Subject: Two-hole choker mouse trap

Hello,

We sell household goods to hardware shops and want a choker mouse trap with two entrances. The mouse puts its head in after the bait, and a snare closes on its neck. One night's setting should be able to take two mice, and the first catch must not set off the other side. We expect to order 60,000 a year.

It stands on a hard floor by a wall, in a pantry or in a cellar that is damp at times. A grown house mouse should walk in freely, so please keep the entrances between 25 and 32 mm. It must kill quickly and keep its hold. Many of our buyers are elderly: setting it should take no more than 15 N from one thumb, and they want to drop the mouse out without touching it. A tug of 0.4 N on the bait must fire it.

The shelf tray allows 110 x 75 mm for each trap and 90 mm of height, as packed. We ship 120 to a carton, and one person lifts the carton, so the traps in it may weigh 15 kg at most.

The trap sells for under 2 euros, so it may cost no more than 0.60 euro to make. The maker is a small woodenware and wire-goods works. There is no money for moulds or press dies. Two people do the assembly, which leaves about three minutes for each trap.

Please send us a design that we can sample.

Kind regards,
Purchasing, household goods

# The design

**What a mouse, a thumb and a carton ask for**

Three forces matter: up to 15 N from the thumb, at most 0.4 N at the bait, and as much lift at the neck as those two allow. The trap may also stay set for weeks, so the body has to carry the spring's reaction all that time.

A carton of 15 kg allows 125 g a trap. The tray allows 110 x 75 x 90 mm.

**Two tunnels side by side**

The entrances could face opposite ways or stand side by side. One station needs about 58 mm from its mouth to the back of its spring. Two back to back need 116 mm, over the 110 mm limit. Side by side they fit a block of 95 x 64 x 41 mm.

Each tunnel is 28 mm across, with 4 mm of wood below and 9 mm above. It is 52 mm deep, which leaves 12 mm of solid wood behind it for the spring. The springs are about 37.5 mm wide, so a spacing of 40 mm keeps them apart.

Without moulds, the body is cut from wood. It holds about 170 cm³. In pine at 0.5 g/cm³ that is 85 g; in beech at 0.7 it is 119 g, and with 17 g of metal the carton would reach 16.3 kg. Pine it is, left bare for cost.

**Hiding the noose**

A noose standing in the tunnel would warn the mouse. It therefore waits in a slot 7 mm wide, 8 mm behind the front face. Its bow has a radius of 16 mm against the tunnel's 14 mm. When set, with the play in the joints taken up, it lies about 0.7 mm below the tunnel's floor and nearly 2 mm above the ground.

While the user sets the trap, the bow can go down as far as the ground, so the slot runs right through the block. One slot of 78 mm serves both nooses. When the trap fires, the bow rises about 33 mm and would stop above the tunnel's roof, so a neck is pressed against the roof on the way.

**A spring that lifts from both sides**

A single coil beside the tunnel would pull the noose askew. Two coils, one left-handed and one right-handed, carry a bridge between two arms, and the noose hangs from the bridge's rounded corners. Pressing the bridge down winds both coils tighter.

The wire is 1.4 mm spring steel, with six turns of 7 mm mean diameter in each coil. With an allowance for the arms and tails, about 151 mm of wire bends on each side:

- Rate: 2 x 206,000 x 0.189 / 151 = 516 N·mm per radian, or 9 N·mm per degree.
- Set at about 50 degrees: 450 N·mm, which is 10.7 N at 42 mm.
- Stress inside the coil: 32 x 225 / (π x 1.4³) = 835 MPa, times 1.18 for curvature, is about 980 MPa.

Hard-drawn wire of this size has a strength of around 1,800 MPa. The same torque in one such coil would need about 1,960 MPa.

The tails are driven 16.5 mm into the wood behind the tunnels. As a rigid pin, each presses on it with 6 x 225 / (1.4 x 16.5²) = 3.5 MPa. The coils stand 0.5 mm clear of the top, so they can't lever the tails out.

**From 10.7 N down to a mouse's tug**

If the bait hook held the bridge directly, friction at the catch and on the rod would need 0.45 x 10.7 x 9.6 / 30 = 1.5 N at the bait. That is over three times the limit.

So a holding bar lies over the bridge. It is hinged 6 mm in front of the bridge, and its tip is held 35.6 mm from the hinge. The catch then carries only 10.7 x 6 / 35.6 = 1.8 N, and the tug falls to at most 0.45 x 1.8 x 9.6 / 30 = 0.26 N.

The catch stands almost straight over its pivot, so the bar's push hardly turns the hook and friction holds it. It overlaps the bar's tip by 1.2 mm, which is under 4 mm of movement at the bait. The last 4 mm of the bar bend down by 12 degrees; otherwise the catch would have to press the rising bar down as it leaves.

The bait sits in a crook with an upright point, about 27 mm behind the noose. A mouse that reaches it has its neck near the noose.

**Wire, wood and bought staples**

At 60,000 a year, wire forming needs no dies of its own, so every metal piece that isn't bought is bent from wire. The noose, bar and hook are low-carbon steel (S355), coppered. Stainless wire would resist the cellar better, but it costs several times as much, and 0.60 euro argues against it. The 1.2 mm pivot rod is spring steel, so that a knock on a hook doesn't leave it bent.

The block is crosscut from planed stock and machined in two set-ups: tunnels from the front; slot, 12 mm trigger holes and pilot holes from the top. The slot's corners keep the 3 mm radius of a cutter that reaches right through.

Screws would cost money and bench time. Bought tacker staples are the hinges for the bars and hold down the rod. The bar staples go in at 15 degrees, so that the bar's upward pull of 9 N binds their legs. A slant of 23 degrees would bind them harder, but their points would just show in the front face, where they could scratch the hand that holds the trap. At 15 degrees the middle of each point stays 5 - 12.4 x sin 15° = 1.8 mm behind the face, and the near side of the wire 1.3 mm; the points end 2 mm above the tunnels; the weaker binding has to be tested at 9 N.

**Assembly from the trigger outward**

1. Thread both hooks on the rod, lower them through the trigger holes and staple the rod down.
2. Hang each bar on its staple, and drive the staple to a depth stop.
3. Press in the spring tails.
4. Hook the nooses' open eyes over the bridges and close them with pliers.

Fourteen pieces go together without glue or screws.

**Check against the brief**

- Entrances: met, two of 28 mm.
- Tray: met, 95 x 64 mm and about 81 mm high, unset with the bars laid back.
- Carton: met by calculation, 120 x 102 g = 12.2 kg.
- Thumb: to be tested. On the bridge it takes 11.3 N with the noose pressed to the ground, and about 13 N if the trap is held in the hand and pressed further. But the thumb has to leave room for the bar. If it moves back to 35 mm from the coils' axis, these become 13.5 N and 15.6 N, and the second is over the limit. Setting doesn't need that further travel, though: the bar holds the bridge at about 51 degrees, which takes 51 x 9 / 35 = 13.1 N, in the hand as on the floor. How far back elderly thumbs really press must still be tried.
- Tug of 0.4 N: to be tested. It is at most 0.26 N at a friction of 0.45, but rusty wire could exceed the limit.
- Quick kill and lasting hold: to be tested. With the neck squeezed to 9 mm, about 20 degrees of wind-up remain: 20 x 9 / 34 = 5 N. The force fades as the noose rises, because the spring has no preload. The soft noose may also bend in use. If the force proves too weak, the spring needs preload, and 15 N at 35 mm leaves only about 7 degrees for that.
- Second side stays set: to be tested. Springs and catches are separate, but the rod and block are shared and pass on the jolt.
- Emptying: met; pressed as far as for setting, the spring lowers the noose about 0.7 mm below the tunnel's floor, and the mouse drops out of the tipped trap.
- Damp cellar: to be tested. Thin copper on steel is a concession to price, and speeds rust wherever it is porous or scratched. Galvanised and stainless wire must be priced before release, and the buyer asked whether the trap can bear the cost.
- Three minutes of assembly: to be tested.
- 0.60 euro: not costed. Bare pine, plain wire and bought staples serve it, but at a labour cost of 12 euros an hour three minutes of assembly use up all of it. Labour and material must be costed before release, and the assembly shortened or the limit raised with the buyer if they don't fit.

Other weak spots remain. Only a pull toward the entrance fires the trap; a push doesn't. Below a friction of about 0.13, as on well-oiled wire, the catch won't stay on, so hooks and bars must be degreased. The rod bows up by as much as 0.8 mm at the hooks, and the bar's tip follows it. The strip ahead of the slot is 8 mm thick and must be free of knots. The spring's tails bend in the wood, so they press hardest at the mouths of their holes, with an estimated 14 MPa; weeks under that load still need a test, and first a sum against the pressure that damp pine bears under a wire for so long.

design.py (build123d, millimetres) builds the pieces and their assembly, and ends with product, the parts list, where each made piece names the folder of its shop programs. Its other words: bodies: what moves as one, the first standing still; joins: how the copies of a body hold; joints: a tree, each at 0 in the pose drawn; after: joints that move first; holds_by: the pair that keeps a setting, or hand, or load; flexible: thin and springy; stops: copies that meet at the end of a range; followers: pushed along until they touch; order: each copy with the way it comes from, and how far; show: about six seconds of the product at work; set: formed after fitting; slack: loose by nature, but captive; along: threaded on before the wire is fixed; flexes: a piece that bends as the hinge; pushed: stays until it is moved on; in_place: wound, tied or threaded where it sits; yearly: how many are made in a year; spec: the ratings, loads, sizes and flows of such a product.

FILE: design.py
"""Two-hole wooden choker mouse trap, with both snares sprung."""
from math import asin, atan2, degrees, hypot, radians

from build123d import *


# Block; its front face is y = 0, and the slot goes through to the base
LENGTH, DEPTH, HEIGHT = 95, 64, 41
STATIONS = (-20, 20)
TUNNEL_D, TUNNEL_Z = 28, 18
TUNNEL_DEPTH = 52  # blind end
SLOT_LENGTH, SLOT_WIDTH, SLOT_Y = 78, 7, 11.5
SLOT_R = 3  # the corners keep the radius of a cutter that reaches through from the top
TRIGGER_D, TRIGGER_Y = 12, 42
GRIP = 0.15  # pilot holes are this much tighter than their wires

# Double torsion spring; sprung, it stands at its free angle. It lifts with 11 N when set, and 4 to 5 N at a mouse's neck.
SPRING_WIRE, SPRING_BEND = 1.4, 2.1
COIL_R, COIL_PITCH, COIL_TURNS, COIL_SPLAY = 3.5, 1.5, 6, 15
COIL_GAP = 0.5  # the coils stand clear of the wood, so that they can't lever their tails out
COIL_X, COIL_Y, COIL_Z = 13.5, 53, HEIGHT + COIL_GAP + COIL_R + SPRING_WIRE / 2
TAIL_DEPTH, TAIL_POINT = 16.5, 0.5  # pointed tails, driven to the floor of their pilot holes
KNEE, KNEE_R = 3, 4  # each arm rises from its coil, then bends forward
ARM_ANGLE, NECK_X, NECK_REACH = 49.5, 6.5, 35
BRIDGE_CORNER, BRIDGE_REACH, BRIDGE_DIP = 13, 42, 2  # the dip centres the holding bar
EAR_REACH, EAR_SAG = 40, 0.2  # the rounded corners of the bridge, where the noose hangs

WIRE_STEEL = "structural steel S355"

NOOSE_WIRE, NOOSE_DROP, NOOSE_LEG = 1.4, 46, 15.4
BOW_R, FLANK_R, FLANK_ANGLE = 16, 48, 18
EYE_R, EYE_TAIL_R, EYE_TAIL_ANGLE = 1.7, 11, 35
EYE_OPEN = 25  # the eyes are formed this much open, and closed on the spring's ears

# Holding bar; its shank passes over the staple's crown
BAR_WIRE, BAR_LENGTH, BAR_EYE_R, BAR_EYE_ANGLE = 1.4, 37, 1.6, 290
TIP_LENGTH, TIP_ANGLE, TIP_BEND = 4, 12, 3  # the tip falls away, so that the catch leaves it without pressing it down
BAR_Y, BAR_Z = 5, HEIGHT + 5  # the staple's crown
BAR_SKEW, BAR_DROOP = 9, 5.9  # unset, its tip lies on the rod beside the hook

# Pivot rod, of spring wire so that a knock on a hook doesn't bend it
ROD_WIRE, ROD_HALF, ROD_Y = 1.2, 43.5, 40.5
ROD_Z = HEIGHT + ROD_WIRE / 2
ROD_DEPTH, ROD_BEND, ROD_SEAT_D = 6, 1.8, 3  # its bent end goes into a countersunk hole

# Bait hook; it hangs with its catch over the rod, and friction keeps the catch on the bar's tip.
HOOK_WIRE, HOOK_X, HOOK_R, HOOK_PITCH, HOOK_BEND = 1.2, -1, 1.4, 1.4, 1.4
CATCH_HEIGHT, CATCH_LEAN, CATCH_HALF, CATCH_KNEE = 9.5, 8, 2.7, 2.5
BAIT_DROP, BAIT_LEAN = 31, 8  # the stem reaches almost to the tunnel's floor
CROOK_R, CROOK_ANGLE = 2.5, 170  # the crook turns back and up, so that a tug draws the bait into it
PRONG, PRONG_POINT = 4, 0.4  # upright point for the bait

BAR_STAPLE = dict(wire=1.2, crown=5.7, leg=13)
ROD_STAPLE = dict(wire=0.8, crown=4.5, leg=12)  # length of the legs
# The bar staples are driven aslant, to the tacker's depth stop: the bar's pull binds them in the wood,
# and their points end above the tunnels and behind the front face, where they can't scratch a hand
STAPLE_SLANT = 15
ROD_STAPLES, ROD_STAPLE_Z = (-38.5, 38.5), HEIGHT + ROD_WIRE + ROD_STAPLE["wire"] / 2  # driven home on the rod

# Joint angles: when set, the bar lies in the bridge's dip and reaches 1.2 under the catch
SPRING_SET, SPRING_DOWN = 50.6, 52.7  # down: the noose meets the floor that the trap stands on
BAR_SET, BAR_OPEN = 11, 120
HOOK_TRIPPED, HOOK_SWING = -15, [-20.5, 16]


def wire_form(path, diameter, point=0):
    """Round wire along a centre line; point: the chamfer at its ends."""
    with BuildPart() as form:
        with BuildSketch(Plane(path @ 0, z_dir=path % 0)):
            Circle(diameter / 2)
        sweep(path=path, is_frenet=True)
        if point:
            chamfer(form.faces().filter_by(GeomType.PLANE).edges(), point)
    return form.part


def on_arm(x, reach, sag=0):
    """A point of the spring's arms, from the middle of the coils' axis."""
    return Vector(x, -reach, COIL_R - sag).rotate(Axis.X, -ARM_ANGLE)


def coil_path():
    """The coil on the right, from its tail at the outer end to its arm."""
    width = COIL_TURNS * COIL_PITCH
    seat = Plane((width / 2, 0, 0), x_dir=(0, 1, 0), z_dir=(-1, 0, 0))
    return Location((COIL_X, 0, 0), (0, 0, COIL_SPLAY)) * (seat * Helix(COIL_PITCH, width, COIL_R, lefthand=True))


def spring_path():
    """A left-hand and a right-hand coil, which wind tighter as the bridge is pressed down."""
    coil = coil_path()
    arm = [coil @ 1, coil @ 1 + (0, 0, KNEE), on_arm(NECK_X, NECK_REACH), on_arm(BRIDGE_CORNER, BRIDGE_REACH)]
    other_arm = [(-p.X, p.Y, p.Z) for p in reversed(arm)]
    with BuildLine() as line:
        Line(coil @ 0 + (0, 0, HEIGHT - TAIL_DEPTH - COIL_Z), coil @ 0)
        add(coil)
        mirror(about=Plane.YZ)
        FilletPolyline(*arm, on_arm(0, BRIDGE_REACH, BRIDGE_DIP), *other_arm, radius=[KNEE_R, *[SPRING_BEND] * 5, KNEE_R])
    return line.wire()


def noose_path(opened=0):
    """A pear-shaped bow, wider than the tunnel, under two teardrop eyes."""
    with BuildLine() as line:
        bow = JernArc((0, -NOOSE_DROP), (1, 0), BOW_R, 90)
        flank = JernArc(bow @ 1, bow % 1, FLANK_R, FLANK_ANGLE)
        leg = PolarLine(flank @ 1, NOOSE_LEG, direction=flank % 1)
        eye = JernArc(leg @ 1, leg % 1, EYE_R, opened - 180)
        if opened:
            eye = PolarLine(eye @ 1, EYE_R * radians(opened), direction=eye % 1)
        JernArc(eye @ 1, eye % 1, EYE_TAIL_R, -EYE_TAIL_ANGLE)
        mirror(about=Plane.YZ)
    return Plane.XZ * line.wire()


def holding_bar_path():
    lift = (BAR_WIRE + BAR_STAPLE["wire"]) / 2
    knee = Vector(BAR_LENGTH - TIP_LENGTH, lift)
    with BuildLine() as line:
        FilletPolyline(knee + Vector(TIP_LENGTH, 0).rotate(Axis.Z, -TIP_ANGLE), knee, (0, lift), radius=TIP_BEND)
        JernArc((0, lift), (-1, 0), BAR_EYE_R, BAR_EYE_ANGLE)
    return Plane.YZ * line.wire()


def bait_hook_path():
    """Prong, crook, stem, one loose turn round the rod, and the catch that crosses the bar's tip."""
    seat = Plane.YZ.offset(HOOK_X).rotated((-BAIT_LEAN, 0, 0))
    with BuildLine() as bait:
        drop = Line((HOOK_R, 0), (HOOK_R, -BAIT_DROP))
        crook = JernArc(drop @ 1, drop % 1, CROOK_R, CROOK_ANGLE)
        PolarLine(crook @ 1, PRONG, direction=crook % 1)
    turn = seat * Helix(HOOK_PITCH, HOOK_PITCH * (1 + (BAIT_LEAN + CATCH_LEAN) / 360), HOOK_R)
    stem = Vector(0, 0, 1).rotate(Axis.X, CATCH_LEAN)
    knee, top = turn @ 1 + stem * CATCH_KNEE, turn @ 1 + stem * CATCH_HEIGHT
    with BuildLine() as line:
        add([seat * bait.wire(), turn])
        FilletPolyline(turn @ 1, knee, (CATCH_HALF, top.Y, top.Z), (-CATCH_HALF, top.Y, top.Z), radius=HOOK_BEND)
    return line.wire()


def pivot_rod_path():
    with BuildLine() as line:
        FilletPolyline((-ROD_HALF, 0, 0), (ROD_HALF, 0, 0), (ROD_HALF, 0, HEIGHT - ROD_DEPTH - ROD_Z), radius=ROD_BEND)
    return line.wire()


def staple_form(wire, crown, leg):
    """A staple about the middle of its crown; crown and leg are outside sizes."""
    half, point = (crown - wire) / 2, wire / 2 - leg
    with BuildLine() as line:
        FilletPolyline((-half, 0, point), (-half, 0, 0), (half, 0, 0), (half, 0, point), radius=wire)
    return wire_form(line.wire(), wire, wire / 3)


def pilot_holes():
    """Diameter, depth and places of the holes that grip the springs' tails and the rod's end."""
    tail = coil_path() @ 0
    tails = [(x + side * tail.X, COIL_Y + tail.Y) for x in STATIONS for side in (-1, 1)]
    return [(round(SPRING_WIRE - GRIP, 2), TAIL_DEPTH, tails), (round(ROD_WIRE - GRIP, 2), ROD_DEPTH, [(ROD_HALF, ROD_Y)])]


def make_block():
    with BuildPart() as block:
        Box(LENGTH, DEPTH, HEIGHT, align=(Align.CENTER, Align.MIN, Align.MIN))
        with BuildSketch(Plane.XZ), Locations([(x, TUNNEL_Z) for x in STATIONS]):
            Circle(TUNNEL_D / 2)
        extrude(amount=-TUNNEL_DEPTH, mode=Mode.SUBTRACT)
        with BuildSketch(), Locations((0, SLOT_Y)):
            RectangleRounded(SLOT_LENGTH, SLOT_WIDTH, SLOT_R)
        extrude(amount=HEIGHT, mode=Mode.SUBTRACT)
        with Locations([(x, TRIGGER_Y, HEIGHT) for x in STATIONS]):
            Hole(TRIGGER_D / 2, HEIGHT - TUNNEL_Z)
        for diameter, depth, places in pilot_holes():
            with Locations([(x, y, HEIGHT) for x, y in places]):
                Hole(diameter / 2, depth)
        with Locations((ROD_HALF, ROD_Y, HEIGHT)):
            CounterSinkHole((ROD_WIRE - GRIP) / 2, ROD_SEAT_D / 2, ROD_DEPTH, counter_sink_angle=90)
    return block.part


def make_spring():
    return wire_form(spring_path(), SPRING_WIRE, TAIL_POINT)


def make_noose():
    return wire_form(noose_path(), NOOSE_WIRE)


def make_holding_bar():
    return wire_form(holding_bar_path(), BAR_WIRE)


def make_bait_hook():
    return wire_form(bait_hook_path(), HOOK_WIRE, PRONG_POINT)


def make_pivot_rod():
    return wire_form(pivot_rod_path(), ROD_WIRE)


def make_bar_staple():
    return staple_form(**BAR_STAPLE)


def make_rod_staple():
    return staple_form(**ROD_STAPLE)


# The noose hangs from the spring's ears and leans on the rear edge of the slot.
EAR = Vector(0, COIL_Y, COIL_Z) + on_arm(0, EAR_REACH, EAR_SAG)
EAR_RUN, EAR_RISE = EAR.Y - SLOT_Y - SLOT_WIDTH / 2, EAR.Z - HEIGHT
NOOSE_LEAN = degrees(atan2(EAR_RUN, EAR_RISE) + asin(NOOSE_WIRE / 2 / hypot(EAR_RUN, EAR_RISE)))

if __name__ == "__main__":
    block, spring, noose, bar = make_block(), make_spring(), make_noose(), make_holding_bar()
    hook, rod, bar_staple, rod_staple = make_bait_hook(), make_pivot_rod(), make_bar_staple(), make_rod_staple()
    assembly = Compound(children=[
        Location() * block,  # Block-1
        *[Location((x, COIL_Y, COIL_Z)) * spring for x in STATIONS],  # Spring
        *[Location((x, EAR.Y, EAR.Z), (-NOOSE_LEAN, 0, 0)) * noose for x in STATIONS],  # Noose
        *[Location((x, BAR_Y, BAR_Z), (-BAR_DROOP, 0, -BAR_SKEW)) * bar for x in STATIONS],  # Holding bar
        *[Location((x, BAR_Y, BAR_Z), (-STAPLE_SLANT, 0, 0)) * bar_staple for x in STATIONS],  # Bar staple
        *[Location((x, ROD_Y, ROD_Z)) * hook for x in STATIONS],  # Bait hook
        Location((0, ROD_Y, ROD_Z)) * rod,  # Pivot rod-1
        *[Location((x, ROD_Y, ROD_STAPLE_Z), (0, 0, 90)) * rod_staple for x in ROD_STAPLES],  # Rod staple
    ])

ACROSS, ABOVE, BOTH = [1, 0, 0], [0, 0, 1], (1, 2)
ASLANT = list(Vector(ABOVE).rotate(Axis.X, -STAPLE_SLANT))


def move(stations, seconds, spring=None, bar=None, swing=None, hook=None):
    angles = {"spring {}": spring, "bar {}.turn": bar, "bar {}.tilt": swing, "hook {}": hook}
    return {"move": {joint.format(n): a for n in stations for joint, a in angles.items() if a is not None}, "seconds": seconds}


product = {
    "name": "Two-hole choker mouse trap",
    "yearly": 60000,
    "pieces": {
        "Block": {"folder": "block", "material": "pine", "finish": "pine"},
        "Spring": {"folder": "spring", "material": "spring steel", "finish": "#74503f copper", "flexible": True},
        "Pivot rod": {"folder": "pivot_rod", "material": "spring steel", "finish": "copper"},
        "Noose": {"folder": "noose", "material": WIRE_STEEL, "finish": "copper", "set": True},
        "Holding bar": {"folder": "holding_bar", "material": WIRE_STEEL, "finish": "copper"},
        "Bait hook": {"folder": "bait_hook", "material": WIRE_STEEL, "finish": "copper"},
        "Bar staple": {"bought": "staple 90/13, crown 5.7 x leg 13, coppered", "material": "steel", "finish": "copper", "grams": 0.25},
        "Rod staple": {"bought": "staple 97/12, crown 4.5 x leg 12, coppered", "material": "steel", "finish": "copper", "grams": 0.1},
    },
    "bodies": {
        "block": ["Block-1"],
        **{f"{body} {n}": [f"{piece}-{n}"] for n in BOTH
           for body, piece in (("spring", "Spring"), ("noose", "Noose"), ("bar", "Holding bar"), ("hook", "Bait hook"))},
    },
    "joins": [[copy, "Block-1", "press"] for copy in ("Spring-1", "Spring-2", "Pivot rod-1")],
    "joints": [joint for n, x in zip(BOTH, STATIONS) for joint in (
        # Set, the spring is held by the bar and the bar by the catch; lifted off the floor it goes 8 degrees further
        {"name": f"spring {n}", "type": "hinge", "on": "block", "moves": f"spring {n}", "at": [x, COIL_Y, COIL_Z], "axis": ACROSS,
         "range": [0, SPRING_DOWN], "flexes": f"Spring-{n}", "after": {f"bar {n}.turn": BAR_OPEN}},
        {"name": f"noose {n}", "type": "hinge", "on": f"spring {n}", "moves": f"noose {n}", "at": [x, EAR.Y, EAR.Z], "axis": ACROSS,
         "range": [-34, 0], "slack": True},
        {"name": f"bar {n}", "type": "ball", "on": "block", "moves": f"bar {n}", "at": [x, BAR_Y, BAR_Z], "axis": ACROSS,
         "slack": True},
        {"name": f"hook {n}", "type": "hinge", "on": "block", "moves": f"hook {n}", "at": [x, ROD_Y, ROD_Z], "axis": ACROSS,
         "range": HOOK_SWING, "slack": True, "holds_by": "load"})],
    "stops": [{"joint": f"hook {n}", "at": end, "between": [f"Bait hook-{n}", "Block-1"]} for n in BOTH for end in HOOK_SWING],
    "followers": [{"joint": f"noose {n}", "between": [f"Noose-{n}", "Block-1"], "pushed": True} for n in BOTH],
    "order": [
        {"group": "trigger", "steps": [{"put": ["Pivot rod-1"]},
                                       {"put": ["Bait hook-2"], "from": [-1, 0, 0], "travel": 70},
                                       {"put": ["Bait hook-1"], "from": [-1, 0, 0], "travel": 30}]},
        *[{"group": f"latch {n}", "steps": [{"put": [f"Bar staple-{n}"]}, {"put": [f"Holding bar-{n}"], "along": f"Bar staple-{n}"}]}
          for n in BOTH],
        {"put": ["Block-1"]},
        {"put": ["@trigger"], "path": [[0, 0, 30]]},
        {"put": ["Rod staple-1", "Rod staple-2"], "from": ABOVE, "travel": 15},
        *[{"put": [f"@latch {n}"], "from": ASLANT, "travel": 15} for n in BOTH],
        {"put": ["Spring-1", "Spring-2"], "from": ABOVE, "travel": 30},
        # Each noose's legs are sprung together, its open eyes are hooked over the ears, and pliers close them
        {"put": ["Noose-1", "Noose-2"], "in_place": "threaded"},
    ],
    "show": [
        # Setting: bars up, springs down, bars over the bridges, catches over the bars
        move(BOTH, 0.8, bar=BAR_OPEN),
        move(BOTH, 1, spring=SPRING_SET, swing=BAR_SKEW, hook=HOOK_TRIPPED),
        move(BOTH, 0.8, bar=BAR_SET),
        move(BOTH, 0.4, hook=0),
        move(BOTH, 0.6, hook=0),
        # Firing, one after the other: the bait is tugged, the bar is thrown, the noose flies up
        *[step for n in BOTH for step in (move([n], 0.5, hook=HOOK_TRIPPED),
                                          move([n], 0.1, spring=SPRING_SET - 6, bar=BAR_OPEN / 2),
                                          move([n], 0.2, spring=0, bar=BAR_OPEN, swing=0),
                                          move([n], 0.3, hook=0))],
        # A hand lays the bars back on the block
        move(BOTH, 0.6, bar=0),
    ],
    "spec": {
        "size": [LENGTH, DEPTH, 81],
        "grams": 100,
        "loads": [load for n, x in zip(BOTH, STATIONS) for load in (
            {"on": f"Spring-{n}", "newtons": 11, "way": list(Vector(0, 0, -1).rotate(Axis.X, -ARM_ANGLE)),
             "at": list(Vector(x, COIL_Y, COIL_Z) + on_arm(0, BRIDGE_REACH, BRIDGE_DIP))},
            {"on": f"Bar staple-{n}", "newtons": 9, "way": ABOVE, "at": [x, BAR_Y, BAR_Z]},
            {"on": "Pivot rod-1", "newtons": 1.8, "way": ABOVE, "at": [x, ROD_Y, ROD_Z]})],
    },
}
